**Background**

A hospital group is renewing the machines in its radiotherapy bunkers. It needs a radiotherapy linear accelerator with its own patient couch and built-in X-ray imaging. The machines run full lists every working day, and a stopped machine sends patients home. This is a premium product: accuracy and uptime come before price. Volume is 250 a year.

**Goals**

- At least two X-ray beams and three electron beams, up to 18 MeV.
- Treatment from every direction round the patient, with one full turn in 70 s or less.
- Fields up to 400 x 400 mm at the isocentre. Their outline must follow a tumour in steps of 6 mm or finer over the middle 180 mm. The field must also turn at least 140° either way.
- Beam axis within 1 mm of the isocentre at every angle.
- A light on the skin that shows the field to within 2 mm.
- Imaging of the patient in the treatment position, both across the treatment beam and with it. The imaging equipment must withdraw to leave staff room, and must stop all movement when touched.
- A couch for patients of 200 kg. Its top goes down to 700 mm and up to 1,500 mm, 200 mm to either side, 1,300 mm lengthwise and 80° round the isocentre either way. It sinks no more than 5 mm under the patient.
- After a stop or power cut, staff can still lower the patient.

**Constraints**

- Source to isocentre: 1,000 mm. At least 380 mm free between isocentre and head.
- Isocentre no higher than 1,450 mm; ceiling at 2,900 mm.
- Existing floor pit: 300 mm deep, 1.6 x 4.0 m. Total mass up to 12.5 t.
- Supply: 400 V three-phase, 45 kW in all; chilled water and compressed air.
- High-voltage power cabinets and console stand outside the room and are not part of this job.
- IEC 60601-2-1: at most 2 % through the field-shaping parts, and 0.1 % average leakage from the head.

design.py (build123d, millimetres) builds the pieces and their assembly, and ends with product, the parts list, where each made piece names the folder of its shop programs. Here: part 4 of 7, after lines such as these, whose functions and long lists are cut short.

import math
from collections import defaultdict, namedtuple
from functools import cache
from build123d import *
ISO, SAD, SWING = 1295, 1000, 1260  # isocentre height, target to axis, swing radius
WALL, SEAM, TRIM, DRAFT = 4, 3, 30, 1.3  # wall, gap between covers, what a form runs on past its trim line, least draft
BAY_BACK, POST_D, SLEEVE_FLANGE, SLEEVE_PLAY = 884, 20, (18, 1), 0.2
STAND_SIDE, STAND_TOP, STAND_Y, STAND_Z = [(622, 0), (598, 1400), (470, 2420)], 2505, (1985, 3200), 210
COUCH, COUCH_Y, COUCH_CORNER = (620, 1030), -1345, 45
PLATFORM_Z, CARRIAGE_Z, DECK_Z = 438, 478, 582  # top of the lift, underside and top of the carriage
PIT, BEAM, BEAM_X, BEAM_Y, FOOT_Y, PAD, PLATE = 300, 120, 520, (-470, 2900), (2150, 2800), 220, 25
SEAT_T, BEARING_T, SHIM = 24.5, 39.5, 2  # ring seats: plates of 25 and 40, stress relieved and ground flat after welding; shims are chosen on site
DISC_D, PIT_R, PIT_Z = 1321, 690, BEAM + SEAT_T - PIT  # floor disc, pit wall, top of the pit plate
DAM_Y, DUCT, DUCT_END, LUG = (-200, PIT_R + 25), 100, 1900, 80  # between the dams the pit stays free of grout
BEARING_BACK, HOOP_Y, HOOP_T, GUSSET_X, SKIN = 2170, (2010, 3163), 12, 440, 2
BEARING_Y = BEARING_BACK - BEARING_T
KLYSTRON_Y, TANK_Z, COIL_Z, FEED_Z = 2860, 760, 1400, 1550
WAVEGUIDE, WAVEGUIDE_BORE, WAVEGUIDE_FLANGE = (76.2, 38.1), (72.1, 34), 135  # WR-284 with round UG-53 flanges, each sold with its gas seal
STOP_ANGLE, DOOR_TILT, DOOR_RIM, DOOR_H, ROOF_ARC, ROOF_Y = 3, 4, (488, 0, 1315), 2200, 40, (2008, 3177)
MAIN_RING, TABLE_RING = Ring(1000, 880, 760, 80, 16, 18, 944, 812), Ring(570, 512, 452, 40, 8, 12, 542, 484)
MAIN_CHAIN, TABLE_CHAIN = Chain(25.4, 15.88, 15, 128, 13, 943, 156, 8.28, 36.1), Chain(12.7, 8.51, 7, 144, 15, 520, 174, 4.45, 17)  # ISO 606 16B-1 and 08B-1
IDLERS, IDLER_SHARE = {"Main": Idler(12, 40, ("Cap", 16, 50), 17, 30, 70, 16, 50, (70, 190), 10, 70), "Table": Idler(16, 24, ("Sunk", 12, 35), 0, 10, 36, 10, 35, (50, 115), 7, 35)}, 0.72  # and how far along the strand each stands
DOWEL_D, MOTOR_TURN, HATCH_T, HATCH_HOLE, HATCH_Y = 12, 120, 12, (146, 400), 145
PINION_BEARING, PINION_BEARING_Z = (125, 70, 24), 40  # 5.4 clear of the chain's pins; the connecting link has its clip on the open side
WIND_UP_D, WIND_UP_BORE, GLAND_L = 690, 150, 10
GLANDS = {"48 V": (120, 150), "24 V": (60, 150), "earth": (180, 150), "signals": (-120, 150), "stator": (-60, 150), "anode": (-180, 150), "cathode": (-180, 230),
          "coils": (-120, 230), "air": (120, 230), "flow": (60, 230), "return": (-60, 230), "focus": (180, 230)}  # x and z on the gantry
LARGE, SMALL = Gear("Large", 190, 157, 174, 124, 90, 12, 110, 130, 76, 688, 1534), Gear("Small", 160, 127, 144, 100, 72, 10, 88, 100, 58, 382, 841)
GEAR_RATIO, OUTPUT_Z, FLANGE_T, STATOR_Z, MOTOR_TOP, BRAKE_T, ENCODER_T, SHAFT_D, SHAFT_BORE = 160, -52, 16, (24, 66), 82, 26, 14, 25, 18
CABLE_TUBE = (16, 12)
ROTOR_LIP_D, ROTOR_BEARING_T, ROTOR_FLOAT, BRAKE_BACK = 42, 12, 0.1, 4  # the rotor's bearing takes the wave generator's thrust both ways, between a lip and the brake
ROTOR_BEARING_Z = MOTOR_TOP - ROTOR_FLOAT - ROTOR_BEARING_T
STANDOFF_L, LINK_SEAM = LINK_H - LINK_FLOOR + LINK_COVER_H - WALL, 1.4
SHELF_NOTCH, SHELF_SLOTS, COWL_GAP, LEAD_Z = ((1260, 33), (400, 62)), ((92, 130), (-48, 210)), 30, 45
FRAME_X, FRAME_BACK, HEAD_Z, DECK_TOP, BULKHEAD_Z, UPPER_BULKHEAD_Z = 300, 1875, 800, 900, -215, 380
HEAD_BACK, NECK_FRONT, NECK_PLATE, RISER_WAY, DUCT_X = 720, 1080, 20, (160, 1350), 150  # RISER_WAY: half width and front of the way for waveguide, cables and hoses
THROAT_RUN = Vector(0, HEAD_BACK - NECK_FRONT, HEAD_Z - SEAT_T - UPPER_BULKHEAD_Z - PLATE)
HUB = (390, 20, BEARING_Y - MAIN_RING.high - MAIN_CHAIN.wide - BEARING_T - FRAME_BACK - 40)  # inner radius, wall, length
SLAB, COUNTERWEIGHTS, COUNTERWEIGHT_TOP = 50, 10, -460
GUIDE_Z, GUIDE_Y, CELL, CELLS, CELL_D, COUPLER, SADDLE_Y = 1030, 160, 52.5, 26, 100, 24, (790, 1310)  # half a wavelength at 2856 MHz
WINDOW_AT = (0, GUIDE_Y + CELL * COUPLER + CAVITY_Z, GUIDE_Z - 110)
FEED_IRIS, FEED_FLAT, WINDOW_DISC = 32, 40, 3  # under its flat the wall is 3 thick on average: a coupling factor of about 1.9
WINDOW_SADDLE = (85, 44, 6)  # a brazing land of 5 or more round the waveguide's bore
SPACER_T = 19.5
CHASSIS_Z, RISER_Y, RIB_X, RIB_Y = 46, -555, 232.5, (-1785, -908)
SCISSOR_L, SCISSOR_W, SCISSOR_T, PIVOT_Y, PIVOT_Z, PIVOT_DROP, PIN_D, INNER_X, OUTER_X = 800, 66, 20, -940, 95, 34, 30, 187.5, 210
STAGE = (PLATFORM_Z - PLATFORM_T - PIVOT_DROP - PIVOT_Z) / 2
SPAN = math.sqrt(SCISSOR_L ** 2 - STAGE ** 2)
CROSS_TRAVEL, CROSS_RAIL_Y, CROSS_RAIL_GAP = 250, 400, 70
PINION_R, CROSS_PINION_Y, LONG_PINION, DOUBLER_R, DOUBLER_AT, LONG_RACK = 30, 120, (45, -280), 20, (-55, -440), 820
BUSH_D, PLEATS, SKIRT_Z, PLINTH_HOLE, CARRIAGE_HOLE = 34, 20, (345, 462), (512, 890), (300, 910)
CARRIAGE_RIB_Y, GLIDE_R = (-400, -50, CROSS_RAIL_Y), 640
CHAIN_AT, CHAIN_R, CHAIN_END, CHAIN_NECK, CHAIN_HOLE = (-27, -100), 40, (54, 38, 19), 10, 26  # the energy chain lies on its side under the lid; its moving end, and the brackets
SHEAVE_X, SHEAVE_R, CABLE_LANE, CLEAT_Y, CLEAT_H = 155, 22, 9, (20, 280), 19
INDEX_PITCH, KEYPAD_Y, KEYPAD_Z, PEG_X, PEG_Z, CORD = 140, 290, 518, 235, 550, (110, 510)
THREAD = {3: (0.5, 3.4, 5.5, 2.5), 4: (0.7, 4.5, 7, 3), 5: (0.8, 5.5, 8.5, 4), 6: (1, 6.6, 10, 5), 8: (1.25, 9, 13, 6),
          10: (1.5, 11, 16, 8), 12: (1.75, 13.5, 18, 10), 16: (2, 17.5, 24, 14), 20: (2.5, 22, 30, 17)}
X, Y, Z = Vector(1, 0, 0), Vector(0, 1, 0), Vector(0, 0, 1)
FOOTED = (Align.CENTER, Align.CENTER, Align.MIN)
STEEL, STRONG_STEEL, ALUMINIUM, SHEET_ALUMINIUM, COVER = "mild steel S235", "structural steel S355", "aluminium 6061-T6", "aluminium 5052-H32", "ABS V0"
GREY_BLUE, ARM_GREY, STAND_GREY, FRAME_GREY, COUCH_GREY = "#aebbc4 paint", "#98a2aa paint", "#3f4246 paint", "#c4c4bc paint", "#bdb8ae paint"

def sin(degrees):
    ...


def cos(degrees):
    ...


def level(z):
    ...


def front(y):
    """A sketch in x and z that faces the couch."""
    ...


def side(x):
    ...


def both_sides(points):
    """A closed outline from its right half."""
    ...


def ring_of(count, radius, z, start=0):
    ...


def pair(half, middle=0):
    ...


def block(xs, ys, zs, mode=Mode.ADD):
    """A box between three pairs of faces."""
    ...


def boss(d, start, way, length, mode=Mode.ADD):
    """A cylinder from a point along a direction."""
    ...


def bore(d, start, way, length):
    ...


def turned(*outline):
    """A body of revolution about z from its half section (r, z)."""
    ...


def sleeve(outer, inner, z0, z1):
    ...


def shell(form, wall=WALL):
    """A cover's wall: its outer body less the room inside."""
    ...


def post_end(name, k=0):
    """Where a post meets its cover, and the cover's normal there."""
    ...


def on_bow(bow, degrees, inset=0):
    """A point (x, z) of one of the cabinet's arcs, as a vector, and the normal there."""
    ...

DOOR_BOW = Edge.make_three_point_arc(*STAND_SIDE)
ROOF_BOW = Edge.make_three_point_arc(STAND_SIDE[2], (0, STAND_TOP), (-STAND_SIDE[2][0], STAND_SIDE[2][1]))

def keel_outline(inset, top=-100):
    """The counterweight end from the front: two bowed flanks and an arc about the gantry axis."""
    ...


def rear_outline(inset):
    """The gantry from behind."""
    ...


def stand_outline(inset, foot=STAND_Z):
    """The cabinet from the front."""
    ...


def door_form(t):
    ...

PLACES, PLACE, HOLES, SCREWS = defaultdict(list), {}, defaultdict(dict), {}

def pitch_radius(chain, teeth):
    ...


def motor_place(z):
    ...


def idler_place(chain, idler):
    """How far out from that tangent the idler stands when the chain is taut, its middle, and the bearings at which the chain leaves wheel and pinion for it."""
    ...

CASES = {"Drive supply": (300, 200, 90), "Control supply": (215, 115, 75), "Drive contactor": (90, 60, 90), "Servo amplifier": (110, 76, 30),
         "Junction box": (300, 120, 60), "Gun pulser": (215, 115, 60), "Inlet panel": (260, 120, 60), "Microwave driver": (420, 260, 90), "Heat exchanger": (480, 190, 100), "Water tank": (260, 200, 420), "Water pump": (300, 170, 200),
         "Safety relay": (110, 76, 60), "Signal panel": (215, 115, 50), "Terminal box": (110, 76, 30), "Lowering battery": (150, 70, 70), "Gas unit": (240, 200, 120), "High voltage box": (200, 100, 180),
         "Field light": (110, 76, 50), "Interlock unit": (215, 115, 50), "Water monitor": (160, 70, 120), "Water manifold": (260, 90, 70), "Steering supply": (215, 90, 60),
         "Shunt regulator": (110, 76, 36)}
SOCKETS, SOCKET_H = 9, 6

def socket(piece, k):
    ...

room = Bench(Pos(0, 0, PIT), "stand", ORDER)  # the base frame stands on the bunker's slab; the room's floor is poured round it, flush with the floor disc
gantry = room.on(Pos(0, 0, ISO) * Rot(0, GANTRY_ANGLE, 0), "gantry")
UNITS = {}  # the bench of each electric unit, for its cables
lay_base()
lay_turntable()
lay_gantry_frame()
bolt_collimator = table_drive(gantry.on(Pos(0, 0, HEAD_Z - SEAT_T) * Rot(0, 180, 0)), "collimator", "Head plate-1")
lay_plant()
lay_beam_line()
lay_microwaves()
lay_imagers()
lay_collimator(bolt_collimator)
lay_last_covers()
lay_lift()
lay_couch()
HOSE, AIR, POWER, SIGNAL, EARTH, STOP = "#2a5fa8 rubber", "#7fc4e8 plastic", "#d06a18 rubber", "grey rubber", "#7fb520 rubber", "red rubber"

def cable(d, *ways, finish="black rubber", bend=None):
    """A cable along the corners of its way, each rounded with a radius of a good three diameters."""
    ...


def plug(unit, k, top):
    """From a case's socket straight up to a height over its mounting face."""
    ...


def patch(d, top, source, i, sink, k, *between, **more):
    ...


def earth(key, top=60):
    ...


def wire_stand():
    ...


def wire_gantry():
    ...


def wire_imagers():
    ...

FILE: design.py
def wire_couch():
    x = GUSSET_X + PLATE + 128
    table, low = room.on(body="turntable"), BEAM / 2 - PIT
    duct = lambda k: room.via((x, 2560 + 2 * k, 480), (545, 2560 + 2 * k, 300), (545, 2560 + 2 * k, -80), (k, 2400, -80), (k, 2100, -80), (k, DUCT_END + 70, low), (k, DAM_Y[1] - 35, low))
    to_couch = lambda k: duct(k) + room.via((170 + k, 620, low), (170 + k, 300, low), (k, 130, low), (k, 0, low)) + table.via((k, 0, -55), (k, -470, -55), (k, -470, 64), (k, -750, 64))
    to_chassis = lambda k: to_couch(k) + table.via((115 + k, -930, 64), (115 + k, -985, 64), (115 + k, -985, 140))
    cable(8, plug("stand amplifier", 5, 128), duct(-34), room.via((-400, 560, low)), UNITS["turntable"].via((0, 380, -54), (0, 302, -54)), finish=POWER)
    for d, unit, i, k, j, finish in ((12, "fuses", 7, 20, 8, "black rubber"), (8, "fuses", 6, 8, 7, "black rubber"), (6, "signals", 2, -1, 6, SIGNAL)):  # 48 V, 24 V, bus
        cable(d, plug(unit, i, 128), to_chassis(k), plug("lift amplifier", j, 94)[::-1], finish=finish, bend=3.1 * d)
    cable(7, earth("to couch", 80), to_couch(-20)[1:], earth("couch", 39)[::-1], finish=EARTH)
    cable(8, plug("lift amplifier", 4, 125), table.via((0, -1100, CHASSIS_Z + 125), (0, -1100, PIVOT_Z + 42)), finish=POWER)
    patch(7, 102, "battery", 6, "lift amplifier", 2)
    patch(7, 68, "shunt", 0, "lift amplifier", 3, table.via((56, -1130, CHASSIS_Z + 68)))
    platform, carriage = (room.on(Pos(0, COUCH_Y, 0), body) for body in ("platform", "carriage"))
    (fixed_end, moving_end), r, (length, _, height) = UNITS["energy chain"], SHEAVE_R + 4, CHAIN_END

    def scissors(k):
        """Along the arms and round the sheaves on their pivots; then under the platform to the energy chain."""
        about = lambda body, along, up, *corners: room.on(body=body).via(*[(SHEAVE_X + k, PIVOT_Y - SPAN * along + r * y, PIVOT_Z + STAGE * up + r * z) for y, z in corners])
        return (about("turntable", 0, 0, (1, 1), (-1, 1)) + about("lower outer scissor", 0.5, 0.5, (0, -1.15)) + about("lower outer scissor", 1, 1, (-1, -1.2))
                + about("upper inner scissor", 1, 1, (-1, 0.85)) + about("upper inner scissor", 0.5, 1.5, (0, 1.15)) + about("upper inner scissor", 0.25, 1.75, (0, 1.15))
                + about("platform", 0, 2, (-1, -1), (1, -1), (1, 1)) + platform.via((SHEAVE_X + k, -40, PIVOT_Z + 2 * STAGE + r)) + fixed_end.via((k, 70, -48), (k, 0, -48), (k, 0, height + PLATFORM_Z - CARRIAGE_Z)))

    forward = lambda i, k: plug("lift amplifier", i, 70) + table.via((SHEAVE_X + k, -1090, CHASSIS_Z + 60), (SHEAVE_X + k, -990, PIVOT_Z - r), (SHEAVE_X + k, PIVOT_Y + r, PIVOT_Z - r))
    for d, finish, k, start, end in ((8, "black rubber", -CABLE_LANE, forward(0, -CABLE_LANE), plug("carriage amplifier", 0, 72)),  # 48 V
                                     (7, SIGNAL, 0, forward(1, 0), plug("carriage amplifier", 1, 72)),  # 24 V and bus
                                     (6, STOP, CABLE_LANE, plug("signals", 6, 128) + to_couch(-10) + table.via((SHEAVE_X + CABLE_LANE, -870, PIVOT_Z + r)), plug("terminals", 0, 66))):  # the stop loop, out and back
        cable(d, start, scissors(k), finish=finish, bend=r)
        cable(d, moving_end.via((k, 0, CARRIAGE_Z - PLATFORM_Z), (k, 0, 88), (k - 12, 80, 88)), end[::-1], finish=finish)
    turn = length / 2 + CROSS_TRAVEL / 2 + CHAIN_R  # the energy chain, with these three in it, is drawn round
    cable(height, fixed_end.via((length / 2, 0, height / 2), (turn, 0, height / 2)), moving_end.via((turn, 0, height / 2), (length / 2, 0, height / 2)), finish="black plastic", bend=CHAIN_R)
    patch(6, 60, "carriage amplifier", 8, "terminals", 3, finish=SIGNAL)
    cable(7, plug("carriage amplifier", 6, 70), carriage.via((-70, 300, 556), (-62, 310, 532), (-32, 310, 532)), finish=POWER)
    cable(7, plug("carriage amplifier", 3, 70), carriage.via((-60, -10, DECK_Z - 54), (-60, -150, DECK_Z - 54), (LONG_PINION[0] - 32, -150, DECK_Z - 54)), finish=POWER)
    for hand, k in ((-1, 0), (1, 1)):
        z = KEYPAD_Z + 10
        across = carriage.via((-100, 300, 560), (-100, 350, z), (hand * 220, 350, z), (hand * 220, KEYPAD_Y, z))
        cable(6, plug("terminals", 8 - k, 70), across, carriage.via((hand * COUCH[0] / 2, KEYPAD_Y, z)), finish=SIGNAL)
        cable(3, plug("terminals", 6 - k, 70), across, carriage.via((hand * 304, KEYPAD_Y, z - 6), (hand * 304, KEYPAD_Y, SKIRT_Z[1] + 9.5)), finish=STOP)  # safety edge
        rear = -COUCH[1] / 2
        cable(10, plug("terminals", 1 + k, 72), carriage.via((10 * hand - 98, -25, 534), (10 * hand - 98, -445, 534), (hand * CORD[0], 12 * hand - 472, CORD[1]), (hand * CORD[0], rear - 66, CORD[1]), (hand * CORD[0], rear - 70, 170),
              (hand * PEG_X, rear - 20, 170), (hand * PEG_X, rear - 20, PEG_Z - 270)), bend=50)


wire_stand()
wire_gantry()
wire_imagers()
wire_couch()


# ---------------------------------------------------------------- Pieces
PIECES, MAKERS = {}, {}


def listed(**facts):
    def enter(make):
        folder = make.__name__.removeprefix("make_")
        name = folder.replace("_", " ").capitalize()
        MAKERS[name], PIECES[name] = make, facts if "bought" in facts else {"folder": folder, **facts}
        return make
    return enter


def made(material, finish):
    return listed(material=material, finish=finish)


def bought(name, grams=None, finish="steel", material="steel", **more):
    return listed(bought=name, finish=finish, material=material, **({"grams": grams} if grams else {}), **more)


def tungsten(what, grams):
    """18 g/cm3; it stops 0.08 of a 6 MV beam a millimetre."""
    return bought(f"sintered tungsten heavy alloy {what}, ASTM B777 class 3, ground to drawing", grams, "steel", "tungsten alloy")


def lead(what, grams):
    return bought(f"antimonial lead {what}, cast to drawing and painted", grams, "#8a8f94 paint", "lead")


def screw_holes(part, piece):
    """The holes that the layout's screws need in a piece. Threads are drawn at their major diameter."""
    blank, cutters = part.part, []
    for hole in HOLES[piece].values():
        pitch, clear, head, _ = THREAD[hole.d]
        if hole.kind == "tap":
            end = hole.length + 2 * pitch
            if not blank.solid().is_inside(hole.at - hole.out * (end + 3 * pitch + 0.4 * hole.d)):
                end += 3 * pitch + 0.6 * hole.d  # tapped right through
            steps = [(hole.d / 2, hole.sink), (hole.d / 2, -end)]
        elif hole.kind == "dowel":
            steps = [(hole.d / 2, 1), (hole.d / 2, -hole.length - PLATE)]
        elif hole.kind == "sunk":
            steps = [(1.12 * hole.d + 1, 1), (clear / 2, clear / 2 - 1.12 * hole.d), (clear / 2, -hole.length)]
        else:
            spot = [(head / 2 + 1, hole.sink + 1), (head / 2 + 1, 0), (clear / 2, 0)] if hole.sink else [(clear / 2, 1)]
            steps = [*spot, (clear / 2, -hole.length)]
        section = Plane.XZ * Face(Wire.make_polygon([(0, steps[0][1]), *steps, (0, steps[-1][1])]))
        cutters.append(Plane(hole.at, z_dir=hole.out) * Solid.revolve(section, 360, Axis.Z))
    if cutters:
        add(cutters, mode=Mode.SUBTRACT)


def box_section(plane, width, wall, length):
    with BuildSketch(plane) as section:
        RectangleRounded(width, width, 2 * wall)
        RectangleRounded(width - 2 * wall, width - 2 * wall, wall, mode=Mode.SUBTRACT)
    extrude(section.sketch, length)


def rolled(radius, thickness, z0, z1, degrees):
    """Plate rolled about z, from +x onward; radius is the inner one."""
    revolve(Plane.XZ * Face(Wire.make_polygon([(radius, z0), (radius + thickness, z0), (radius + thickness, z1), (radius, z1)])), Axis.Z, degrees)


def window(at, width, height, radius):
    with Locations(at):
        RectangleRounded(width, height, radius, mode=Mode.SUBTRACT)


def eyelets(d, *spots):
    with Locations(*spots):
        Circle(d / 2, mode=Mode.SUBTRACT)


# Base frame
@made(STEEL, FRAME_GREY)
def make_pit_plate():
    with BuildPart() as part:
        with BuildSketch(level(PIT_Z - SEAT_T)):
            RegularPolygon(DAM_Y[1], 8, major_radius=False, rotation=22.5)
            Rectangle(2 * BEAM_X + BEAM, DAM_Y[1], align=(Align.CENTER, Align.MIN))
            eyelets(120, (0, 0))
            window(motor_place(0) * Pos(0, HATCH_Y), *HATCH_HOLE, 6)
        extrude(amount=SEAT_T)
        screw_holes(part, "Pit plate")
    return part.part


@made(STEEL, FRAME_GREY)
def make_base_beam():
    with BuildPart() as part:
        box_section(front(BEAM_Y[1]), BEAM, 8, BEAM_Y[1] - BEAM_Y[0])
    return part.part


@made(STEEL, FRAME_GREY)
def make_base_tie():
    with BuildPart() as part:
        box_section(side(BEAM / 2 - BEAM_X), BEAM, 8, 2 * BEAM_X - BEAM)
    return part.part


@made(STEEL, FRAME_GREY)
def make_pit_dam():
    with BuildPart() as part:
        with BuildSketch(front(DAM_Y[1])):
            with Locations((0, BEAM / 2 - PIT)):
                Rectangle(2 * BEAM_X - BEAM, BEAM)
            window((0, BEAM / 2 - PIT), DUCT - 8, DUCT - 8, 4)
        extrude(amount=6)
    return part.part


@made(STEEL, FRAME_GREY)
def make_cable_duct():
    with BuildPart() as part:
        box_section(front(DUCT_END), DUCT, 4, DUCT_END - DAM_Y[1])
    return part.part


@made(STEEL, FRAME_GREY)
def make_levelling_lug():
    with BuildPart() as part:
        block(pair(LUG / 2), pair(LUG / 2), (0, 20))
        screw_holes(part, "Levelling lug")
    return part.part


@made(STEEL, "zinc steel")
def make_motor_hatch():
    with BuildPart() as part:
        with BuildSketch():
            with Locations((0, HATCH_Y)):
                RectangleRounded(HATCH_HOLE[0] + 54, HATCH_HOLE[1] + 30, 10)
            with Locations(motor_place(0).inverse()):
                Circle(GLIDE_R - 20, mode=Mode.INTERSECT)
            eyelets(30, (0, 0))
        extrude(amount=HATCH_T)
        screw_holes(part, "Motor hatch")
    return part.part


@bought("steel spacer 8.4 x 20 x 24")
def make_motor_spacer():
    with BuildPart() as part:
        sleeve(20, 8.4, 0, SEAT_T)
    return part.part


@made(STEEL, FRAME_GREY)
def make_base_pedestal():
    with BuildPart() as part:
        box_section(level(0), 100, 8, PIT - BEAM - PLATE - SHIM)
    return part.part


@made(STEEL, FRAME_GREY)
def make_base_pad():
    with BuildPart() as part:
        with BuildSketch():
            RectangleRounded(PAD, PAD, 12)
        extrude(amount=PLATE)
        screw_holes(part, "Base pad")
    return part.part


@made(STEEL, FRAME_GREY)
def make_pit_wall():
    with BuildPart() as part:
        rolled(PIT_R - 3, 3, PIT_Z, -5, 179.9)
    return part.part


@made(STEEL, "#4a423c paint")
def make_floor_ring():
    with BuildPart() as part:
        with BuildSketch(level(-5)):
            Circle(PIT_R + 8)
            Circle(DISC_D / 2 + 3, mode=Mode.SUBTRACT)
        extrude(amount=6)
    return part.part


# Stand
@made(STEEL, FRAME_GREY)
def make_sole_plate():
    with BuildPart() as part:
        with BuildSketch():
            RectangleRounded(PAD, PAD, 12)
        extrude(amount=PLATE)
        screw_holes(part, "Sole plate")
    return part.part


@made("stainless steel 304", "stainless steel")
def make_sole_shim():
    with BuildPart() as part:
        with BuildSketch():
            RectangleRounded(PAD, PAD, 12)
        extrude(amount=SHIM)
        screw_holes(part, "Sole shim")
    return part.part


@made(STEEL, FRAME_GREY)
def make_stand_leg():
    with BuildPart() as part:
        box_section(level(0), 120, 8, STAND_Z - 30 - PLATE)
    return part.part


@made(STEEL, STAND_GREY)
def make_stand_floor():
    with BuildPart() as part:
        with BuildSketch(level(STAND_Z - 30)):
            with Locations((0, (sum(HOOP_Y) + HOOP_T) / 2)):
                RectangleRounded(1230, HOOP_Y[1] + HOOP_T - HOOP_Y[0], 5)
            for x in pair(540):  # to the floor ducts
                window((x, 2550), 70, 200, 30)
        extrude(amount=30)
        screw_holes(part, "Stand floor")
    return part.part

@made(STRONG_STEEL, FRAME_GREY)
def make_bearing_plate():
    with BuildPart() as part:
        with BuildSketch(front(BEARING_BACK)):
            Polygon(*both_sides([(550, STAND_Z), (550, ISO + 230), (230, ISO + 560)]), align=None)
            eyelets(MAIN_RING.split - 24, (0, ISO))
            eyelets(LARGE.body + 2, (0, ISO - MAIN_CHAIN.apart))
            teeth = pitch_radius(MAIN_CHAIN, MAIN_CHAIN.wheel)
            eyelets(16, (teeth * sin(20), ISO - teeth * cos(20)))  # a pin through here locks the sprocket while chain or drive is changed
        extrude(amount=BEARING_T)
        screw_holes(part, "Bearing plate")
    return part.part


@made(STRONG_STEEL, FRAME_GREY)
def make_stand_gusset():
    with BuildPart() as part:
        with BuildSketch(side(0)):
            Polygon((BEARING_BACK, STAND_Z), (3140, STAND_Z), (3140, 750), (2400, 1600), (BEARING_BACK, 1600), align=None)
            window((2400, 1250), 260, 260, 60)
            eyelets(110, (2280, 640), (3050, 520))
        extrude(amount=PLATE)
        screw_holes(part, "Stand gusset")
    return part.part


@made(STEEL, FRAME_GREY)
def make_stand_hoop():
    with BuildPart() as part:
        with BuildSketch(front(HOOP_T)):
            add(stand_outline(WALL))
            add(stand_outline(WALL + 64), mode=Mode.SUBTRACT)
        extrude(amount=HOOP_T, dir=-Y)
        screw_holes(part, "Stand hoop")
    return part.part


@made(STEEL, FRAME_GREY)
def make_roof_tie():
    with BuildPart() as part:
        box_section(front(HOOP_Y[1]), 40, 4, HOOP_Y[1] - HOOP_Y[0] - HOOP_T)
    return part.part


@made("steel DC01", STAND_GREY)
def make_stand_front():
    with BuildPart() as part:
        with BuildSketch(front(SKIN / 2)):
            add(stand_outline(WALL + 2))
            split(bisect_by=side(1))
            eyelets(MAIN_RING.split, (0, ISO))
        extrude(amount=SKIN, dir=-Y)
        screw_holes(part, "Stand front")
    return part.part


@made("steel DC01", STAND_GREY)
def make_stand_back():
    with BuildPart() as part:
        with BuildSketch(front(HOOP_Y[1] + HOOP_T + SKIN)):
            add(stand_outline(WALL + 2))
            with Locations((0, 520), (0, 2130)), GridLocations(220, 30, 4, 8):  # vents
                SlotOverall(180, 8, mode=Mode.SUBTRACT)
        extrude(amount=SKIN, dir=-Y)
        screw_holes(part, "Stand back")
    return part.part


@made("steel DC01", STAND_GREY)
def make_stand_roof():
    with BuildPart() as part:
        (inner, _), (outer, _) = (on_bow(ROOF_BOW, 90 - ROOF_ARC / 2, inset) for inset in (WALL, WALL - SKIN))
        edge = Face(Wire.make_polygon([inner + Y * ROOF_Y[0], outer + Y * ROOF_Y[0], outer + Y * ROOF_Y[1], inner + Y * ROOF_Y[1]]))
        revolve(edge, Axis((0, 0, ROOF_BOW.arc_center.Y), -Y), ROOF_ARC)
        screw_holes(part, "Stand roof")
    return part.part


@made(COVER, STAND_GREY)
def make_stand_door():
    with BuildPart() as part:
        shell(door_form)
        with Locations(Pos(DOOR_RIM) * Rot(0, -DOOR_TILT, 0)):
            Box(400, 8000, DOOR_H, align=(Align.MIN, Align.CENTER, Align.CENTER), mode=Mode.INTERSECT)
        at, out = on_bow(DOOR_BOW, STOP_ANGLE)
        bore(14, at + out + Y * sum(STAND_Y) / 2, -out, 10)
        screw_holes(part, "Stand door")
    return part.part


@bought("emergency-off panel, 2 NC contacts 24 V 3 A, with brass inserts", 250, "dark grey plastic", "ABS")
def make_stop_panel():
    with BuildPart() as part:
        with BuildSketch():
            RectangleRounded(190, 130, 10)
        extrude(amount=14)
        bore(22, (0, 0, 14), -Z, 10)
        screw_holes(part, "Stop panel")
    return part.part


@bought("mushroom stop button, 22 mm", 40, "#d01818 plastic", "ABS")
def make_stop_button():
    with BuildPart() as part:
        turned((0, -10), (11.02, -10), (11.02, 0), (15, 0), (15, 5), (19, 6), (19, 12), (13, 17), (0, 18))
    return part.part


# Slewing rings and chains
def outer_ring(ring):
    sleeve(ring.outer, ring.split + 0.1, 0, 0.95 * ring.high)


def inner_ring(ring):
    sleeve(ring.split, ring.inner, 0.05 * ring.high, ring.high)


def sprocket(chain, teeth, hole, start=0):
    """A plate wheel: a round seat for each roller, and straight flanks."""
    radius, seat, step, edges = pitch_radius(chain, teeth), chain.roller / 2 + 0.05, 360 / teeth, []
    lip, tip = Vector(radius - seat * cos(62), seat * sin(62)), Vector(radius * cos(step / 2) + 0.25 * chain.pitch, -0.05 * chain.pitch).rotate(Axis.Z, step / 2)
    flip = lambda v: Vector(v.X, -v.Y)
    for k in range(teeth):
        at = lambda v, on=0: v.rotate(Axis.Z, start + step * (k + on))
        corners = [at(lip), at(tip), at(flip(tip), 1), at(flip(lip), 1)]
        edges += [Edge.make_three_point_arc(at(flip(lip)), at(Vector(radius - seat, 0)), at(lip)), *map(Edge.make_line, corners, corners[1:])]
    extrude(Face(Wire(edges)), chain.wide, dir=Z)
    bore(hole, (0, 0, 0), Z, chain.wide)


def roller_chain(chain, idler):
    """The link plates are drawn as two bands"""
    big, small, r = (pitch_radius(chain, teeth) for teeth in (chain.wheel, chain.pinion, idler.teeth))
    lean, (_, at, a, b) = math.degrees(math.asin((big - small) / chain.apart)), idler_place(chain, idler)

    def loop(grow):
        wraps = ((Vector(), big + grow, (180 - lean, 270, a)), (at, grow - r, (a, lean, b)), (Y * chain.apart, small + grow, (b, 90, 180 - lean)))
        arcs = [Edge.make_three_point_arc(*[middle + X.rotate(Axis.Z, turn) * radius for turn in turns]) for middle, radius, turns in wraps]
        return Wire([edge for arc, following in zip(arcs, arcs[1:] + arcs) for edge in (arc, Edge.make_line(arc @ 1, following @ 0))])

    plate = 0.2 * chain.pitch
    for z in (-1 - plate, chain.wide + 1):
        extrude(level(z) * Face(loop(0.35 * chain.pitch), [loop(-0.35 * chain.pitch)]), plate, dir=Z)
    on_wheel = [Vector(p) for p in ring_of(chain.wheel, big, 0) if p[1] < big * sin(a if p[0] > 0 else lean)]
    on_pinion = [Vector(p) + Y * chain.apart for p in ring_of(chain.pinion, small, 0, 90) if p[1] > small * sin(b if p[0] > 0 else lean)]
    on_idler = at - X.rotate(Axis.Z, lean) * r
    add([Solid.make_cylinder(chain.roller / 2, chain.wide + 2, Plane(spot - Z)) for spot in [*on_wheel, *on_pinion, on_idler]])
    add([Solid.make_cylinder(chain.pin / 2, chain.pin_l, Plane(spot + Z * (chain.wide - chain.pin_l) / 2)) for spot in [*on_wheel, *on_pinion, on_idler]])


def tensioner_plate(idler):
    clear = THREAD[idler.screw][1]
    with BuildSketch() as outline:
        Polygon(*[(x, way * idler.wide / 2) for x, way in zip((-idler.stud, *[idler.screws[1] + idler.throw + 1.4 * clear] * 2, -idler.stud), (-1, -1, 1, 1))], align=None)
        fillet(outline.vertices(), 8)
        with Locations([(x + (idler.throw - idler.slack) / 2, 0) for x in idler.screws]):
            SlotCenterToCenter(idler.throw + idler.slack, clear, mode=Mode.SUBTRACT)
    extrude(outline.sketch, idler.plate)


def idler_stud(idler, chain, ring):
    r, low, high = idler.stud / 2, ring.high - 0.05, ring.high + chain.wide + 0.05
    turned((0, idler.plate), (r, idler.plate), (r, low), (r - 3, low), (r - 3, high), (r, high), (r, high + 4), (0, high + 4))


def idler_wheel(idler, chain, ring):
    with BuildPart(mode=Mode.PRIVATE) as wheel:
        sprocket(chain, idler.teeth, idler.stud - 5.9, 180)
    add(Pos(0, 0, ring.high) * wheel.part)


MAIN_BEARING, TABLE_BEARING = "slewing bearing, four-point contact, sealed, 760 x 1000 x 80", "slewing bearing, four-point contact, sealed, 452 x 570 x 40"
MAIN_IDLER, TABLE_IDLER = (f"idler sprocket {size}, with sealed ball bearing on a stud" for size in ("16B-1, 12 teeth", "08B-1, 16 teeth"))
PINION_BALLS = "sealed deep-groove ball bearing 70 x 125 x 24, 45 kN static"
LIMIT_SWITCH = "geared rotary limit switch, two cams and two ten-turn potentiometers, long shaft"
WORM_MOTOR = "worm gearmotor 100:1, DC servo 48 V 200 W with brake and two ten-turn potentiometers"


@bought(MAIN_BEARING, 98000)
def make_main_ring_outer():
    with BuildPart() as part:
        outer_ring(MAIN_RING)
        screw_holes(part, "Main ring outer")
    return part.part


@bought(MAIN_BEARING, 87000)
def make_main_ring_inner():
    with BuildPart() as part:
        inner_ring(MAIN_RING)
        screw_holes(part, "Main ring inner")
    return part.part


@bought(TABLE_BEARING, 14000)
def make_table_ring_outer():
    with BuildPart() as part:
        outer_ring(TABLE_RING)
        screw_holes(part, "Table ring outer")
    return part.part


@bought(TABLE_BEARING, 12500)
def make_table_ring_inner():
    with BuildPart() as part:
        inner_ring(TABLE_RING)
        screw_holes(part, "Table ring inner")
    return part.part


@made("steel C45", "steel")
def make_main_sprocket():
    with BuildPart() as part:
        sprocket(MAIN_CHAIN, MAIN_CHAIN.wheel, MAIN_RING.inner)
        screw_holes(part, "Main sprocket")
    return part.part


@made("steel C45", "blackened steel")
def make_main_pinion():
    with BuildPart() as part:
        sprocket(MAIN_CHAIN, MAIN_CHAIN.pinion, 24.4, 90)
        screw_holes(part, "Main pinion")
    return part.part


@made("steel C45", "blackened steel")
def make_pinion_hub():
    with BuildPart() as part:
        reach, seat = MAIN_RING.high + BEARING_T + OUTPUT_Z, PINION_BEARING[1] / 2 + 0.01
        turned((0, 0), (59, 0), (60, 1), (60, 13), (59, 14), (seat, 14), (seat, reach - 1), (seat - 1, reach), (12, reach), (12, reach + 11), (11, reach + 12), (0, reach + 12))
        bore(10, (0, 0, 0), Z, reach + 12)
        screw_holes(part, "Pinion hub")
    return part.part


@made(STEEL, "blackened steel")
def make_pinion_housing():
    with BuildPart() as part:
        seat, top = PINION_BEARING[0] / 2 - 0.01, PINION_BEARING_Z + PINION_BEARING[2]
        turned((80, 0), (108, 0), (109, 1), (109, 20), (75, 20), (75, top - 1), (74, top), (seat + 1, top), (seat, top - 1), (seat, PINION_BEARING_Z), (60.5, PINION_BEARING_Z),
               (60.5, 15), (64, 15), (64, 8), (80, 8))
        screw_holes(part, "Pinion housing")
    return part.part


@bought(PINION_BALLS, 650)
def make_pinion_bearing_outer():
    with BuildPart() as part:
        sleeve(PINION_BEARING[0], 98.1, 0, PINION_BEARING[2])
    return part.part


@bought(PINION_BALLS, 450)
def make_pinion_bearing_inner():
    with BuildPart() as part:
        sleeve(98, PINION_BEARING[1], 0, PINION_BEARING[2])
    return part.part


@made(STEEL, "zinc steel")
def make_switch_plate():
    with BuildPart() as part:
        with BuildSketch():
            with Locations((-35, 0)):
                RectangleRounded(180, 110, 10)
            eyelets(16, (0, 0))
        extrude(amount=6)
        screw_holes(part, "Switch plate")
    return part.part


@bought(LIMIT_SWITCH, 600, "yellow plastic", "PA6")
def make_gantry_limit_switch():
    with BuildPart() as part:
        block(pair(48), pair(35), (STANDOFF_L + 6, STANDOFF_L + 12))
        block(pair(32), pair(35), (STANDOFF_L + 12, STANDOFF_L + 100))
        bore(10.1, (0, 0, STANDOFF_L + 6), Z, 30)
        screw_holes(part, "Gantry limit switch")
    return part.part


@bought(LIMIT_SWITCH, 160)
def make_gantry_limit_shaft():
    with BuildPart() as part:
        boss(9.96, (0, 0, OUTPUT_Z - 25), Z, STANDOFF_L + 61 - OUTPUT_Z)
    return part.part


@bought("roller chain ISO 606 16B-1, 156 links with connecting link", 9500, "blackened steel")
def make_main_chain():
    with BuildPart() as part:
        roller_chain(MAIN_CHAIN, IDLERS["Main"])
    return part.part


@made("steel C45", "blackened steel")
def make_table_sprocket():
    with BuildPart() as part:
        sprocket(TABLE_CHAIN, TABLE_CHAIN.wheel, TABLE_RING.inner)
        screw_holes(part, "Table sprocket")
    return part.part


@bought("sprocket 08B-1, 15 teeth, bore 20 with keyway", 300, "blackened steel")
def make_table_pinion():
    with BuildPart() as part:
        sprocket(TABLE_CHAIN, TABLE_CHAIN.pinion, 20, 90)
        sleeve(45, 20, -22, 0)
        block((0, 12.8), pair(3), (-22, TABLE_CHAIN.wide), Mode.SUBTRACT)
    return part.part


@bought("roller chain ISO 606 08B-1, 174 links with connecting link", 1400, "blackened steel")
def make_table_chain():
    with BuildPart() as part:
        roller_chain(TABLE_CHAIN, IDLERS["Table"])
    return part.part


@made(STEEL, "zinc steel")
def make_main_tensioner():
    with BuildPart() as part:
        tensioner_plate(IDLERS["Main"])
        screw_holes(part, "Main tensioner")
    return part.part


@bought(MAIN_IDLER, 600)
def make_main_idler_stud():
    with BuildPart() as part:
        idler_stud(IDLERS["Main"], MAIN_CHAIN, MAIN_RING)
        screw_holes(part, "Main idler stud")
    return part.part


@bought(MAIN_IDLER, 700, "blackened steel")
def make_main_idler():
    with BuildPart() as part:
        idler_wheel(IDLERS["Main"], MAIN_CHAIN, MAIN_RING)
    return part.part


@made(STEEL, "zinc steel")
def make_table_tensioner():
    with BuildPart() as part:
        tensioner_plate(IDLERS["Table"])
        screw_holes(part, "Table tensioner")
    return part.part


@bought(TABLE_IDLER, 130)
def make_table_idler_stud():
    with BuildPart() as part:
        idler_stud(IDLERS["Table"], TABLE_CHAIN, TABLE_RING)
        screw_holes(part, "Table idler stud")
    return part.part


@bought(TABLE_IDLER, 160, "blackened steel")
def make_table_idler():
    with BuildPart() as part:
        idler_wheel(IDLERS["Table"], TABLE_CHAIN, TABLE_RING)
    return part.part


@made(STEEL, "zinc steel")
def make_table_spacer():
    with BuildPart() as part:
        sleeve(TABLE_RING.split + 10, TABLE_RING.inner - 4, 0, SPACER_T)
        screw_holes(part, "Table spacer")
    return part.part


@bought(WORM_MOTOR, 7400, "black paint")
def make_table_gearmotor():
    with BuildPart() as part:
        block(pair(70), pair(52), (-10, 0))
        block(pair(45), pair(52), (-98, -10))
        boss(80, (0, 52, -54), Y, 190)
        boss(64, (0, 242, -54), Y, 60)
        bore(20.1, (0, 0, 0), -Z, 80)
        screw_holes(part, "Table gearmotor")
    return part.part


@bought(WORM_MOTOR, 400)
def make_table_gearmotor_shaft():
    with BuildPart() as part:
        reach = PLATE + TABLE_RING.high + TABLE_CHAIN.wide
        boss(20.02, (0, 0, -80), Z, 80 + reach)
        block((0, 12.5), pair(3), (reach - 26, reach))
    return part.part


# Strain-wave joints
def reducer(gear):
    turned((gear.output / 2 + 0.05, OUTPUT_Z + 6), (gear.body / 2 - 1, OUTPUT_Z + 6), (gear.body / 2, OUTPUT_Z + 7), (gear.body / 2, 0), (gear.flange / 2, 0), (gear.flange / 2, FLANGE_T),
           (gear.stator / 2 - 0.02, FLANGE_T), (gear.stator / 2 - 0.02, FLANGE_T + 3), (gear.wave / 2 + 0.05, FLANGE_T + 3), (gear.wave / 2 + 0.05, -19.95), (gear.output / 2 + 0.05, -19.95))


def flexspline(gear):
    """The thin cup, on the output flange."""
    cup, hole = gear.wave / 2, CABLE_TUBE[0] / 2 + 0.04
    turned((hole, OUTPUT_Z), (gear.output / 2, OUTPUT_Z), (gear.output / 2, -20), (cup, -20), (cup, 12), (cup - 1, 12), (cup - 1, -20), (hole, -20))


def motor_housing(gear):
    """It pilots on the reducer, and holds the stator and, on a lip, the shaft's upper bearing."""
    can, seat, flange = gear.stator / 2 + 5, gear.stator / 2, gear.flange / 2
    turned((seat + 1, FLANGE_T), (flange - 0.5, FLANGE_T), (flange, FLANGE_T + 0.5), (flange, FLANGE_T + 10), (can, FLANGE_T + 10), (can, MOTOR_TOP - 1), (can - 1, MOTOR_TOP), (24, MOTOR_TOP),
           (23.49, MOTOR_TOP - 0.5), (23.49, ROTOR_BEARING_Z), (ROTOR_LIP_D / 2, ROTOR_BEARING_Z), (ROTOR_LIP_D / 2, STATOR_Z[1]), (seat, STATOR_Z[1]), (seat, FLANGE_T + 1))
    bore(10, (0, seat - 2, LEAD_Z), Y, 10)


LARGE_UNIT, SMALL_UNIT = (f"strain wave reducer size {size}, 160:1, with sealed cross-roller output bearing" for size in (50, 40))
DUAL_ENCODER = "dual hollow-shaft absolute encoder 5 V, one ring for the motor and one for the output"
LARGE_MOTOR, SMALL_MOTOR = "frameless servo motor 130 x 42, 48 V 600 W, 6 N m", "frameless servo motor 100 x 42, 48 V 200 W, 3.2 N m"


@bought(LARGE_UNIT, 5200)
def make_large_reducer():
    with BuildPart() as part:
        reducer(LARGE)
        screw_holes(part, "Large reducer")
    return part.part


@bought(LARGE_UNIT, 2500)
def make_large_reducer_output():
    with BuildPart() as part:
        flexspline(LARGE)
        screw_holes(part, "Large reducer output")
    return part.part


@bought(LARGE_UNIT, 1200)
def make_large_wave_generator():
    with BuildPart() as part:
        sleeve(LARGE.wave - 2.1, SHAFT_D - 0.04, -19, 12)
    return part.part


@bought(SMALL_UNIT, 2900)
def make_small_reducer():
    with BuildPart() as part:
        reducer(SMALL)
        screw_holes(part, "Small reducer")
    return part.part


@bought(SMALL_UNIT, 1400)
def make_small_reducer_output():
    with BuildPart() as part:
        flexspline(SMALL)
        screw_holes(part, "Small reducer output")
    return part.part


@bought(SMALL_UNIT, 700)
def make_small_wave_generator():
    with BuildPart() as part:
        sleeve(SMALL.wave - 2.1, SHAFT_D - 0.04, -19, 12)
    return part.part


@made(ALUMINIUM, "black anodised aluminium")
def make_large_motor_housing():
    with BuildPart() as part:
        motor_housing(LARGE)
        screw_holes(part, "Large motor housing")
    return part.part


@made(ALUMINIUM, "black anodised aluminium")
def make_small_motor_housing():
    with BuildPart() as part:
        motor_housing(SMALL)
        screw_holes(part, "Small motor housing")
    return part.part


@bought(LARGE_MOTOR, 2100, "copper")
def make_large_stator():
    with BuildPart() as part:
        sleeve(LARGE.stator - 0.06, LARGE.rotor + 1, *STATOR_Z)
    return part.part


@bought(LARGE_MOTOR, 800)
def make_large_rotor():
    with BuildPart() as part:
        sleeve(LARGE.rotor, 32, STATOR_Z[0], STATOR_Z[1] - 2)
    return part.part


@bought(SMALL_MOTOR, 1300, "copper")
def make_small_stator():
    with BuildPart() as part:
        sleeve(SMALL.stator - 0.06, SMALL.rotor + 1, *STATOR_Z)
    return part.part


@bought(SMALL_MOTOR, 450)
def make_small_rotor():
    with BuildPart() as part:
        sleeve(SMALL.rotor, 32, STATOR_Z[0], STATOR_Z[1] - 2)
    return part.part


@made("steel C45", "steel")
def make_rotor_shaft():
    with BuildPart() as part:
        seat, hub, top = SHAFT_D / 2 + 0.007, 16.025, MOTOR_TOP + BRAKE_T + ENCODER_T / 2
        turned((SHAFT_BORE / 2, -19), (seat - 0.5, -19), (seat, -18.5), (seat, 12), (18, 12), (18, STATOR_Z[0]), (hub, STATOR_Z[0]), (hub, ROTOR_BEARING_Z - 0.5), (hub - 0.5, ROTOR_BEARING_Z),
               (seat, ROTOR_BEARING_Z), (seat, top - 0.5), (seat - 0.5, top), (SHAFT_BORE / 2, top))
    return part.part


@bought("BEARING 6005")
def make_rotor_bearing_outer():
    with BuildPart() as part:
        sleeve(47, 32.1, 0, 12)
    return part.part


@bought("BEARING 6005")
def make_rotor_bearing_inner():
    with BuildPart() as part:
        sleeve(32, SHAFT_D, 0, 12)
    return part.part


@bought("power-off brake 24 V 12 W, 8 N m, with mounting flange and long hub", 950, "blackened steel")
def make_brake():
    with BuildPart() as part:
        turned((ROTOR_LIP_D / 2, 0), (50, 0), (50, BRAKE_T), (25.1, BRAKE_T), (25.1, BRAKE_BACK), (ROTOR_LIP_D / 2, BRAKE_BACK))
        screw_holes(part, "Brake")
    return part.part


@bought("power-off brake 24 V 12 W, 8 N m, with mounting flange and long hub", 150)
def make_brake_hub():
    with BuildPart() as part:
        sleeve(50, SHAFT_D + 0.08, BRAKE_BACK + 1, BRAKE_T - 2)
        sleeve(30, SHAFT_D + 0.08, -ROTOR_FLOAT, BRAKE_T - 2)  # it stands on the bearing's inner ring
    return part.part


@bought(DUAL_ENCODER, 120, "black plastic", "aluminium")
def make_encoder():
    with BuildPart() as part:
        sleeve(96, 40.2, 0, ENCODER_T)
        screw_holes(part, "Encoder")
    return part.part


@bought(DUAL_ENCODER, 20)
def make_encoder_ring():
    with BuildPart() as part:
        sleeve(40, SHAFT_D + 0.08, 1, ENCODER_T / 2 - 0.5)
    return part.part


@bought(DUAL_ENCODER, 25)
def make_output_ring():
    with BuildPart() as part:
        sleeve(40, CABLE_TUBE[0] + 0.08, ENCODER_T / 2 + 0.5, ENCODER_T - 1)
    return part.part


@made(ALUMINIUM, "aluminium")
def make_cable_tube():
    with BuildPart() as part:
        outer, inner, top = CABLE_TUBE[0] / 2, CABLE_TUBE[1] / 2, MOTOR_TOP + BRAKE_T + ENCODER_T
        turned((inner, OUTPUT_Z + 1), (inner + 1, OUTPUT_Z), (outer, OUTPUT_Z), (outer, top), (inner + 1, top), (inner, top - 1))
    return part.part


# Plant in the stand
WIND_UP = "rotary energy chain in its trough, 690 x 295, 400 degrees, bend radius 110, a divided lane and two clamp glands for each of 12 lines"


def case(piece, sockets=True):
    length, width, height = CASES[piece]
    block(pair(length / 2 + 16), pair(width / 2), (0, 3))
    block(pair(length / 2), pair(width / 2), (3, height))
    if sockets:
        with Locations([socket(piece, k) for k in range(SOCKETS)]):
            Box(0.8 * length / (SOCKETS + 1), 20, SOCKET_H, align=FOOTED)


def guide_flange(at, way):
    boss(WAVEGUIDE_FLANGE, at, way, 10)


def guide_run(*corners):
    """WR-284 along a line in the plane x = 0, with a flange at each end."""
    with BuildLine(side(0)) as line:
        FilletPolyline(*corners, radius=80)
    path = Wire(line.edges())
    for end, way in ((0, 1), (1, -1)):
        guide_flange(path @ end, (path % end) * way)
    for size, mode in ((WAVEGUIDE, Mode.ADD), (WAVEGUIDE_BORE, Mode.SUBTRACT)):
        sweep(Face.make_rect(*size, Plane(path @ 0, x_dir=X, z_dir=path % 0)), path, mode=mode)


@bought("power supply 400 V to 48 V 6000 W", 8000, "zinc steel")
def make_drive_supply():
    with BuildPart() as part:
        case("Drive supply")
        screw_holes(part, "Drive supply")
    return part.part


@bought("power supply 400 V to 24 V 960 W", 2400, "zinc steel")
def make_control_supply():
    with BuildPart() as part:
        case("Control supply")
        screw_holes(part, "Control supply")
    return part.part


@bought("safety contactor 400 V 25 A, coil 24 V", 500, "grey plastic", "PA6")
def make_drive_contactor():
    with BuildPart() as part:
        case("Drive contactor")
        screw_holes(part, "Drive contactor")
    return part.part


@bought("two-axis servo amplifier 48 V, 20 A and 40 A peak an axis, with brake outputs", 350, "black anodised aluminium", "aluminium")
def make_servo_amplifier():
    with BuildPart() as part:
        case("Servo amplifier")
        for y in range(-30, 11, 8):
            block(pair(56), pair(2, y), (24, 30), Mode.SUBTRACT)
        screw_holes(part, "Servo amplifier")
    return part.part


@bought("junction box with a fuse for each keyed socket, 48 V 125 A and 24 V 40 A", 2500, "zinc steel")
def make_junction_box():
    with BuildPart() as part:
        case("Junction box")
        screw_holes(part, "Junction box")
    return part.part


@bought("electron gun pulser 48 V to 25 kV, 150 W", 3000, "zinc steel")
def make_gun_pulser():
    with BuildPart() as part:
        case("Gun pulser")
        screw_holes(part, "Gun pulser")
    return part.part


@bought("connector panel with fuses and earth stud: mains inlet 400 V, pulse, solenoid, magnet, focus and anode motor sockets, air coupling with pressure switch", 2500, "zinc steel")
def make_inlet_panel():
    with BuildPart() as part:
        case("Inlet panel")
        for x in (-80, 0, 80):
            boss(45, (x, -15, 60), Z, 25)
        screw_holes(part, "Inlet panel")
    return part.part


@bought("two-channel emergency-stop relay 24 V, three contacts of 20 A", 400, "yellow plastic", "PA6")
def make_safety_relay():
    with BuildPart() as part:
        case("Safety relay")
        screw_holes(part, "Safety relay")
    return part.part


@bought("signal connector panel 24 V: console bus, dose, trigger, image fibres, stop loop and high-voltage enable", 1200, "zinc steel")
def make_signal_panel():
    with BuildPart() as part:
        case("Signal panel")
        for x in (-60, 0, 60):  # to console, modulator and X-ray generator
            boss(36, (x, -15, 50), Z, 20)
        screw_holes(part, "Signal panel")
    return part.part


@bought("two-channel beam interlock unit 24 V: water, air, gas, target and carousel", 1100, "zinc steel")
def make_interlock_unit():
    with BuildPart() as part:
        case("Interlock unit")
        screw_holes(part, "Interlock unit")
    return part.part


@bought("coolant monitor G3/4 with flow, pressure and temperature switches 24 V", 1900, "brass", "brass")
def make_water_monitor():
    with BuildPart() as part:
        case("Water monitor", False)
        screw_holes(part, "Water monitor")
    return part.part


@bought("four-branch water manifold G3/4 with a flow and a temperature switch 24 V in each return", 4200, "brass", "brass")
def make_water_manifold():
    with BuildPart() as part:
        case("Water manifold")
        screw_holes(part, "Water manifold")
    return part.part


@bought("four-channel bipolar steering supply 24 V, 3 A a channel, with terminals for two focus currents of 30 A", 1500, "aluminium", "aluminium")
def make_steering_supply():
    with BuildPart() as part:
        case("Steering supply")
        screw_holes(part, "Steering supply")
    return part.part


@bought("terminal box 24 V with keyed sockets, which strings their stop contacts in series", 200, "grey plastic", "PA6")
def make_terminal_box():
    with BuildPart() as part:
        case("Terminal box")
        screw_holes(part, "Terminal box")
    return part.part


@bought("back-up unit 48 V 2 Ah NiMH with charger, fuse and 24 V output", 1500, "black plastic", "ABS")
def make_lowering_battery():
    with BuildPart() as part:
        case("Lowering battery")
        screw_holes(part, "Lowering battery")
    return part.part


@bought("shunt regulator for a bus of 48 V, with braking resistor and thermal switch, 50 W steady, 5 kJ at up to 20 A", 500, "black anodised aluminium", "aluminium")
def make_shunt_regulator():
    with BuildPart() as part:
        case("Shunt regulator")
        screw_holes(part, "Shunt regulator")
    return part.part


@bought("SF6 supply for waveguide: bottle, regulator 2.2 bar, gauge, fill and relief valves, pressure switch 24 V", 7000, "zinc steel")
def make_gas_unit():
    with BuildPart() as part:
        case("Gas unit", False)
        boss(63, (60, 0, 120), Z, 12)
        screw_holes(part, "Gas unit")
    return part.part


@bought("oil-filled cable coupler 2 x 75 kV, four IEC 60526 wells 140 deep, earthed case", 6000, "zinc steel")
def make_high_voltage_box():
    with BuildPart() as part:
        case("High voltage box", False)
        for x in (-75, -25, 25, 75):  # two from the generator, two to the tube
            boss(48, (x, 0, 180), Z, 20)
        screw_holes(part, "High voltage box")
    return part.part


@bought("solid-state RF driver 2856 MHz 300 W with automatic frequency control over 3 MHz", 14000, "aluminium", "aluminium")
def make_microwave_driver():
    with BuildPart() as part:
        case("Microwave driver")
        screw_holes(part, "Microwave driver")
    return part.part


@bought("brazed plate heat exchanger 25 kW, G3/4 ports, with a thermostatic valve on its chilled side, set to 40 C", 22000, "stainless steel")
def make_heat_exchanger():
    with BuildPart() as part:
        case("Heat exchanger", False)
        for x in (-90, -10):  # the building's chilled water comes up through the floor to these
            boss(26, (x, 95, 70), Y, 30)
        screw_holes(part, "Heat exchanger")
    return part.part


@bought("coolant tank 20 l with float level switch, filled", 24000, "white plastic", "PP")
def make_water_tank():
    with BuildPart() as part:
        case("Water tank", False)
        boss(70, (0, 0, 420), Z, 25)
        screw_holes(part, "Water tank")
    return part.part


@bought("centrifugal pump 400 V 1100 W", 18000, "blue paint")
def make_water_pump():
    with BuildPart() as part:
        block(pair(166), pair(85), (0, 3))
        block(pair(90), pair(50), (3, 40))
        boss(150, (-140, 0, 105), X, 210)
        boss(180, (70, 0, 105), X, 70)
        boss(36, (105, 0, 105), Z, 115)
        screw_holes(part, "Water pump")
    return part.part


@bought("oil-filled pulse transformer tank 125 kV", 300000, FRAME_GREY)
def make_pulse_tank():
    with BuildPart() as part:
        block(pair(350), pair(240), (0, 10))
        block(pair(300), pair(240), (10, TANK_Z - STAND_Z))
        bore(150, (0, 0, TANK_Z - STAND_Z), -Z, 200)
        screw_holes(part, "Pulse tank")
    return part.part


@bought("klystron focus solenoid 100 V 30 A, water cooled", 330000, "blue paint", "copper")
def make_klystron_solenoid():
    with BuildPart() as part:
        turned((75, 0), (245, 0), (245, 15), (200, 15), (200, COIL_Z - TANK_Z), (75, COIL_Z - TANK_Z))
        screw_holes(part, "Klystron solenoid")
    return part.part


@bought("klystron 2856 MHz 5.5 MW", 85000, "#b03020 paint", "copper")
def make_klystron():
    with BuildPart() as part:
        turned((0, -820), (55, -820), (74, -660), (74, 0), (155, 0), (155, 15), (90, 15), (90, 230), (115, 250), (115, 560), (50, 620), (0, 620))
        block(pair(WAVEGUIDE[0] / 2), (-140, 0), pair(WAVEGUIDE[1] / 2, FEED_Z - COIL_Z))
        boss(WAVEGUIDE_FLANGE, (0, 2720 - KLYSTRON_Y, FEED_Z - COIL_Z), Y, 14)
        screw_holes(part, "Klystron")
    return part.part


@bought("four-port circulator WR-284 with water load, gas port, and pick-ups for the forward and the reflected wave", 28000, "copper", "aluminium")
def make_circulator():
    with BuildPart() as part:
        boss(WAVEGUIDE_FLANGE, (0, 2500, 0), Y, 14)
        guide_flange((0, 2720, 0), -Y)
        block(pair(WAVEGUIDE[0] / 2), (2500, 2720), pair(WAVEGUIDE[1] / 2))
        block(pair(90), (2540, 2640), pair(70))
        boss(90, (0, 2590, 70), Z, 320)
        screw_holes(part, "Circulator")
    return part.part


@bought("copper waveguide WR-284, S-bend with flanges", 3500, "copper", "copper")
def make_stand_waveguide():
    with BuildPart() as part:
        guide_run((2260, ISO), (2380, ISO), (2380, FEED_Z), (2500, FEED_Z))
        screw_holes(part, "Stand waveguide")
    return part.part


@bought("copper waveguide WR-284, E-bend with flanges", 8000, "copper", "copper")
def make_gantry_waveguide():
    with BuildPart() as part:
        guide_run((1860, 0), (WINDOW_AT[1], 0), WINDOW_AT[1:])
        screw_holes(part, "Gantry waveguide")
    return part.part


@bought("ceramic RF window WR-284 with flange and saddle", 1300, "copper", "copper")
def make_microwave_window():
    with BuildPart() as part:
        boss(WAVEGUIDE_FLANGE, WINDOW_AT, Z, 14)
        for (width, length), start in ((WAVEGUIDE, WINDOW_AT[2]), (WINDOW_SADDLE[:2], GUIDE_Z - CELL_D / 2 - WINDOW_SADDLE[2])):
            block(pair(width / 2), pair(length / 2, WINDOW_AT[1]), (start, GUIDE_Z - 25))
        bore(CELL_D + 0.06, (0, GUIDE_Y, GUIDE_Z), Y, CELL * CELLS)
        block(pair(WAVEGUIDE_BORE[0] / 2), pair(WAVEGUIDE_BORE[1] / 2, WINDOW_AT[1]), (WINDOW_AT[2] + WINDOW_DISC, GUIDE_Z), Mode.SUBTRACT)  # open from the ceramic to the iris
        screw_holes(part, "Microwave window")
    return part.part


@bought("waveguide rotary joint WR-284", 6000, "brass", "brass")
def make_rotary_joint():
    with BuildPart() as part:
        y = BEARING_BACK + 15
        block(pair(60), (y, y + 12), pair(100))
        boss(110, (0, y - 45, 0), Y, 95)
        boss(WAVEGUIDE_FLANGE, (0, 2260, 0), -Y, 25)
        bore(90.1, (0, y - 45, 0), Y, 80)
        screw_holes(part, "Rotary joint")
    return part.part


@bought("waveguide rotary joint WR-284", 5000, "brass", "brass")
def make_rotary_joint_rotor():
    with BuildPart() as part:
        boss(90, (0, 1860, 0), Y, BEARING_BACK + 50 - 1860)
        boss(WAVEGUIDE_FLANGE, (0, 1860, 0), Y, 14)
        bore(80, (0, 1860, 0), Y, 400)
        screw_holes(part, "Rotary joint rotor")
    return part.part


@made(STEEL, FRAME_GREY)
def make_joint_bridge():
    with BuildPart() as part:
        with BuildSketch(front(BEARING_BACK + 15)):
            Polygon(*both_sides([(60, ISO - 540), (100, ISO - 110), (100, ISO + 110), (60, ISO + 540)]), align=None)
            eyelets(WAVEGUIDE_FLANGE + 3, (0, ISO))
        extrude(amount=15)
        screw_holes(part, "Joint bridge")
    return part.part


@bought(WIND_UP, 32000, "zinc steel")
def make_windup_trough():
    with BuildPart() as part:
        boss(WIND_UP_D, (0, BEARING_BACK, 0), -Y, BEARING_BACK - FRAME_BACK - 20.1)
        bore(WIND_UP_BORE + 20.1, (0, BEARING_BACK, 0), -Y, BEARING_BACK - FRAME_BACK)
        for x, z in GLANDS.values():
            boss(30, (x, BEARING_BACK, z), Y, GLAND_L)
        screw_holes(part, "Windup trough")
    return part.part


@bought(WIND_UP, 14000, "zinc steel")
def make_windup_reel():
    with BuildPart() as part:
        boss(WIND_UP_D, (0, FRAME_BACK, 0), Y, 20)
        boss(WIND_UP_BORE + 20, (0, FRAME_BACK, 0), Y, BEARING_BACK - FRAME_BACK - 10)
        bore(WIND_UP_BORE, (0, FRAME_BACK, 0), Y, BEARING_BACK - FRAME_BACK)
        for x, z in GLANDS.values():
            boss(30, (x, FRAME_BACK, z), -Y, GLAND_L)
        screw_holes(part, "Windup reel")
    return part.part


@made(STEEL, "zinc steel")
def make_windup_driver():
    with BuildPart() as part:
        block(pair(25), (FRAME_BACK - 8, FRAME_BACK), (-440, -290))
        screw_holes(part, "Windup driver")
    return part.part


@bought("absolute magnetic scale tape, 760 ring, 0.01 degree", 150, "black rubber")
def make_gantry_scale():
    with BuildPart() as part:
        sleeve(MAIN_RING.inner - 0.1, MAIN_RING.inner - 3, 15, 35)
    return part.part


@bought("absolute magnetic read head 24 V on its bracket", 200, "black anodised aluminium", "aluminium")
def make_scale_reader():
    with BuildPart() as part:
        block(pair(25), (BEARING_Y - 40, BEARING_BACK), (350, MAIN_RING.inner / 2 - 3.5))
        screw_holes(part, "Scale reader")
    return part.part


# Gantry frame
@made(STRONG_STEEL, FRAME_GREY)
def make_back_plate():
    with BuildPart() as part:
        with BuildSketch(front(FRAME_BACK + 40)):
            add(rear_outline(24))
            eyelets(MAIN_RING.inner - 20, (0, 0))
        extrude(amount=40, dir=-Y)
        screw_holes(part, "Back plate")
    return part.part


@made(STEEL, FRAME_GREY)
def make_hub_drum():
    with BuildPart() as part:
        rolled(*HUB[:2], 0, HUB[2], 359.8)
    return part.part


@made(STRONG_STEEL, FRAME_GREY)
def make_hub_flange():
    with BuildPart() as part:
        with BuildSketch(front(BEARING_Y - MAIN_RING.high - MAIN_CHAIN.wide)):
            Circle(MAIN_RING.split / 2 - 4)
            eyelets(MAIN_RING.inner - 20, (0, 0))
        extrude(amount=BEARING_T)
        screw_holes(part, "Hub flange")
    return part.part

@made(STRONG_STEEL, FRAME_GREY)
def make_side_plate():
    with BuildPart() as part:
        with BuildSketch(side(0)):
            Polygon((FRAME_BACK, -440), (FRAME_BACK, 1040), (-150, 1040), (-270, 940), (-270, HEAD_Z - 45), (540, HEAD_Z - 45), (800, 660), (980, 500), (1070, 350), (1070, -440), align=None)
            window((1560, 60), 300, 320, 80)
            window((1520, 660), 380, 300, 80)
        extrude(amount=PLATE)
        screw_holes(part, "Side plate")
    return part.part


@made(STRONG_STEEL, FRAME_GREY)
def make_lower_bulkhead():
    with BuildPart() as part:
        block(pair(FRAME_X), (1100, FRAME_BACK), (BULKHEAD_Z, BULKHEAD_Z + PLATE))
        bore(50, (160, 1390, BULKHEAD_Z), Z, PLATE)
        screw_holes(part, "Lower bulkhead")
    return part.part


@made(STRONG_STEEL, FRAME_GREY)
def make_upper_bulkhead():
    with BuildPart() as part:
        neck_floor(NECK_FRONT, UPPER_BULKHEAD_Z + PLATE)
        screw_holes(part, "Upper bulkhead")
    return part.part


def neck_floor(nose, top):
    """A plate between the side plates that runs on to the back plate."""
    half, start = RISER_WAY
    with BuildSketch(level(top - PLATE)) as outline:
        Polygon(*both_sides([(FRAME_X, nose), (FRAME_X, FRAME_BACK)]), align=None)
        window((0, FRAME_BACK), 2 * half, 2 * (FRAME_BACK - start), 20)
    extrude(outline.sketch, PLATE)


@made(STRONG_STEEL, FRAME_GREY)
def make_guide_deck():
    with BuildPart() as part:
        neck_floor(HEAD_BACK - NECK_PLATE, DECK_TOP)
        screw_holes(part, "Guide deck")
    return part.part


@made(STRONG_STEEL, FRAME_GREY)
def make_neck_web():
    with BuildPart() as part:
        with BuildSketch(front(HEAD_BACK)):
            Polygon(*both_sides([(FRAME_X, HEAD_Z), (FRAME_X, DECK_TOP - PLATE)]), align=None)
            for x in pair(DUCT_X):  # for the cables
                window((x, HEAD_Z), 70, 84, 12)
        extrude(amount=NECK_PLATE)
    return part.part


@made(STRONG_STEEL, FRAME_GREY)
def make_throat_plate():
    with BuildPart() as part:
        block(pair(FRAME_X), (0, THROAT_RUN.length), (0, NECK_PLATE))
    return part.part


@made(STRONG_STEEL, FRAME_GREY)
def make_head_plate():
    with BuildPart() as part:
        with BuildSketch(level(HEAD_Z - SEAT_T)):
            add(head_slab(FRAME_X, HEAD_BACK))
            eyelets(124, (0, 0))
            eyelets(40, (0, TABLE_CHAIN.apart), (-DUCT_X, -100))
        extrude(amount=SEAT_T, dir=Z)
        screw_holes(part, "Head plate")
    return part.part


@made(STEEL, "black paint")
def make_bay_wall():
    with BuildPart() as part:
        with BuildSketch(side(0)):
            Polygon((1300, -440), (1020, -440), (880, -530), (880, -1060), (1300, -1060), align=None)
        extrude(amount=PLATE)
    return part.part


@made(STEEL, FRAME_GREY)
def make_counterweight_slab():
    with BuildPart() as part:
        extrude(front(0) * keel_outline(30, COUNTERWEIGHT_TOP), SLAB, dir=-Y)
        screw_holes(part, "Counterweight slab")
    return part.part


@bought(f"ROD M20x{SLAB * COUNTERWEIGHTS + 60}")
def make_counterweight_stud():
    with BuildPart() as part:
        boss(20, (0, 0, 0), -Z, SLAB * COUNTERWEIGHTS + 60)
    return part.part


@bought(f"ROD M20x{6 * SLAB + 45}")
def make_shield_stud():
    with BuildPart() as part:
        boss(20, (0, 0, 0), -Z, 6 * SLAB + 45)
    return part.part


@bought("ISO4032 M20")
def make_stud_nut():
    with BuildPart() as part:
        with BuildSketch():
            RegularPolygon(15, 6, major_radius=False)
            eyelets(20, (0, 0))
        extrude(amount=18)
    return part.part


# Cover posts: square to the cover at z = 0, mitred where they are welded to the frame
def cover_post(name):
    at, out = post_end(name)
    length = (at.X - FRAME_X - PLATE) / out.X
    boss(POST_D, (0, 0, 0), -Z, length + 10)
    split(bisect_by=Plane((0, 0, -length), z_dir=(math.hypot(out.Y, out.Z), 0, out.X)))


@bought("flanged compression limiter M6 x 4.2, flange 18", 3, "stainless steel")
def make_cover_sleeve():
    with BuildPart() as part:
        (d, thick), neck = SLEEVE_FLANGE, WALL + SLEEVE_PLAY  # it stands on the post and takes the screw's force; the cover lies under its flange
        turned((3.2, 0), (4.25, 0), (4.25, neck), (d / 2, neck), (d / 2, neck + thick), (3.2, neck + thick))
    return part.part


@made(STEEL, FRAME_GREY)
def make_hood_front_post():
    with BuildPart() as part:
        cover_post("Hood front post")
        screw_holes(part, "Hood front post")
    return part.part


@made(STEEL, FRAME_GREY)
def make_hood_rear_post():
    with BuildPart() as part:
        cover_post("Hood rear post")
        screw_holes(part, "Hood rear post")
    return part.part


@made(STEEL, FRAME_GREY)
def make_chin_front_post():
    with BuildPart() as part:
        cover_post("Chin front post")
        screw_holes(part, "Chin front post")
    return part.part


@made(STEEL, FRAME_GREY)
def make_chin_rear_post():
    with BuildPart() as part:
        cover_post("Chin rear post")
        screw_holes(part, "Chin rear post")
    return part.part


@made(STEEL, FRAME_GREY)
def make_neck_front_post():
    with BuildPart() as part:
        cover_post("Neck front post")
        screw_holes(part, "Neck front post")
    return part.part
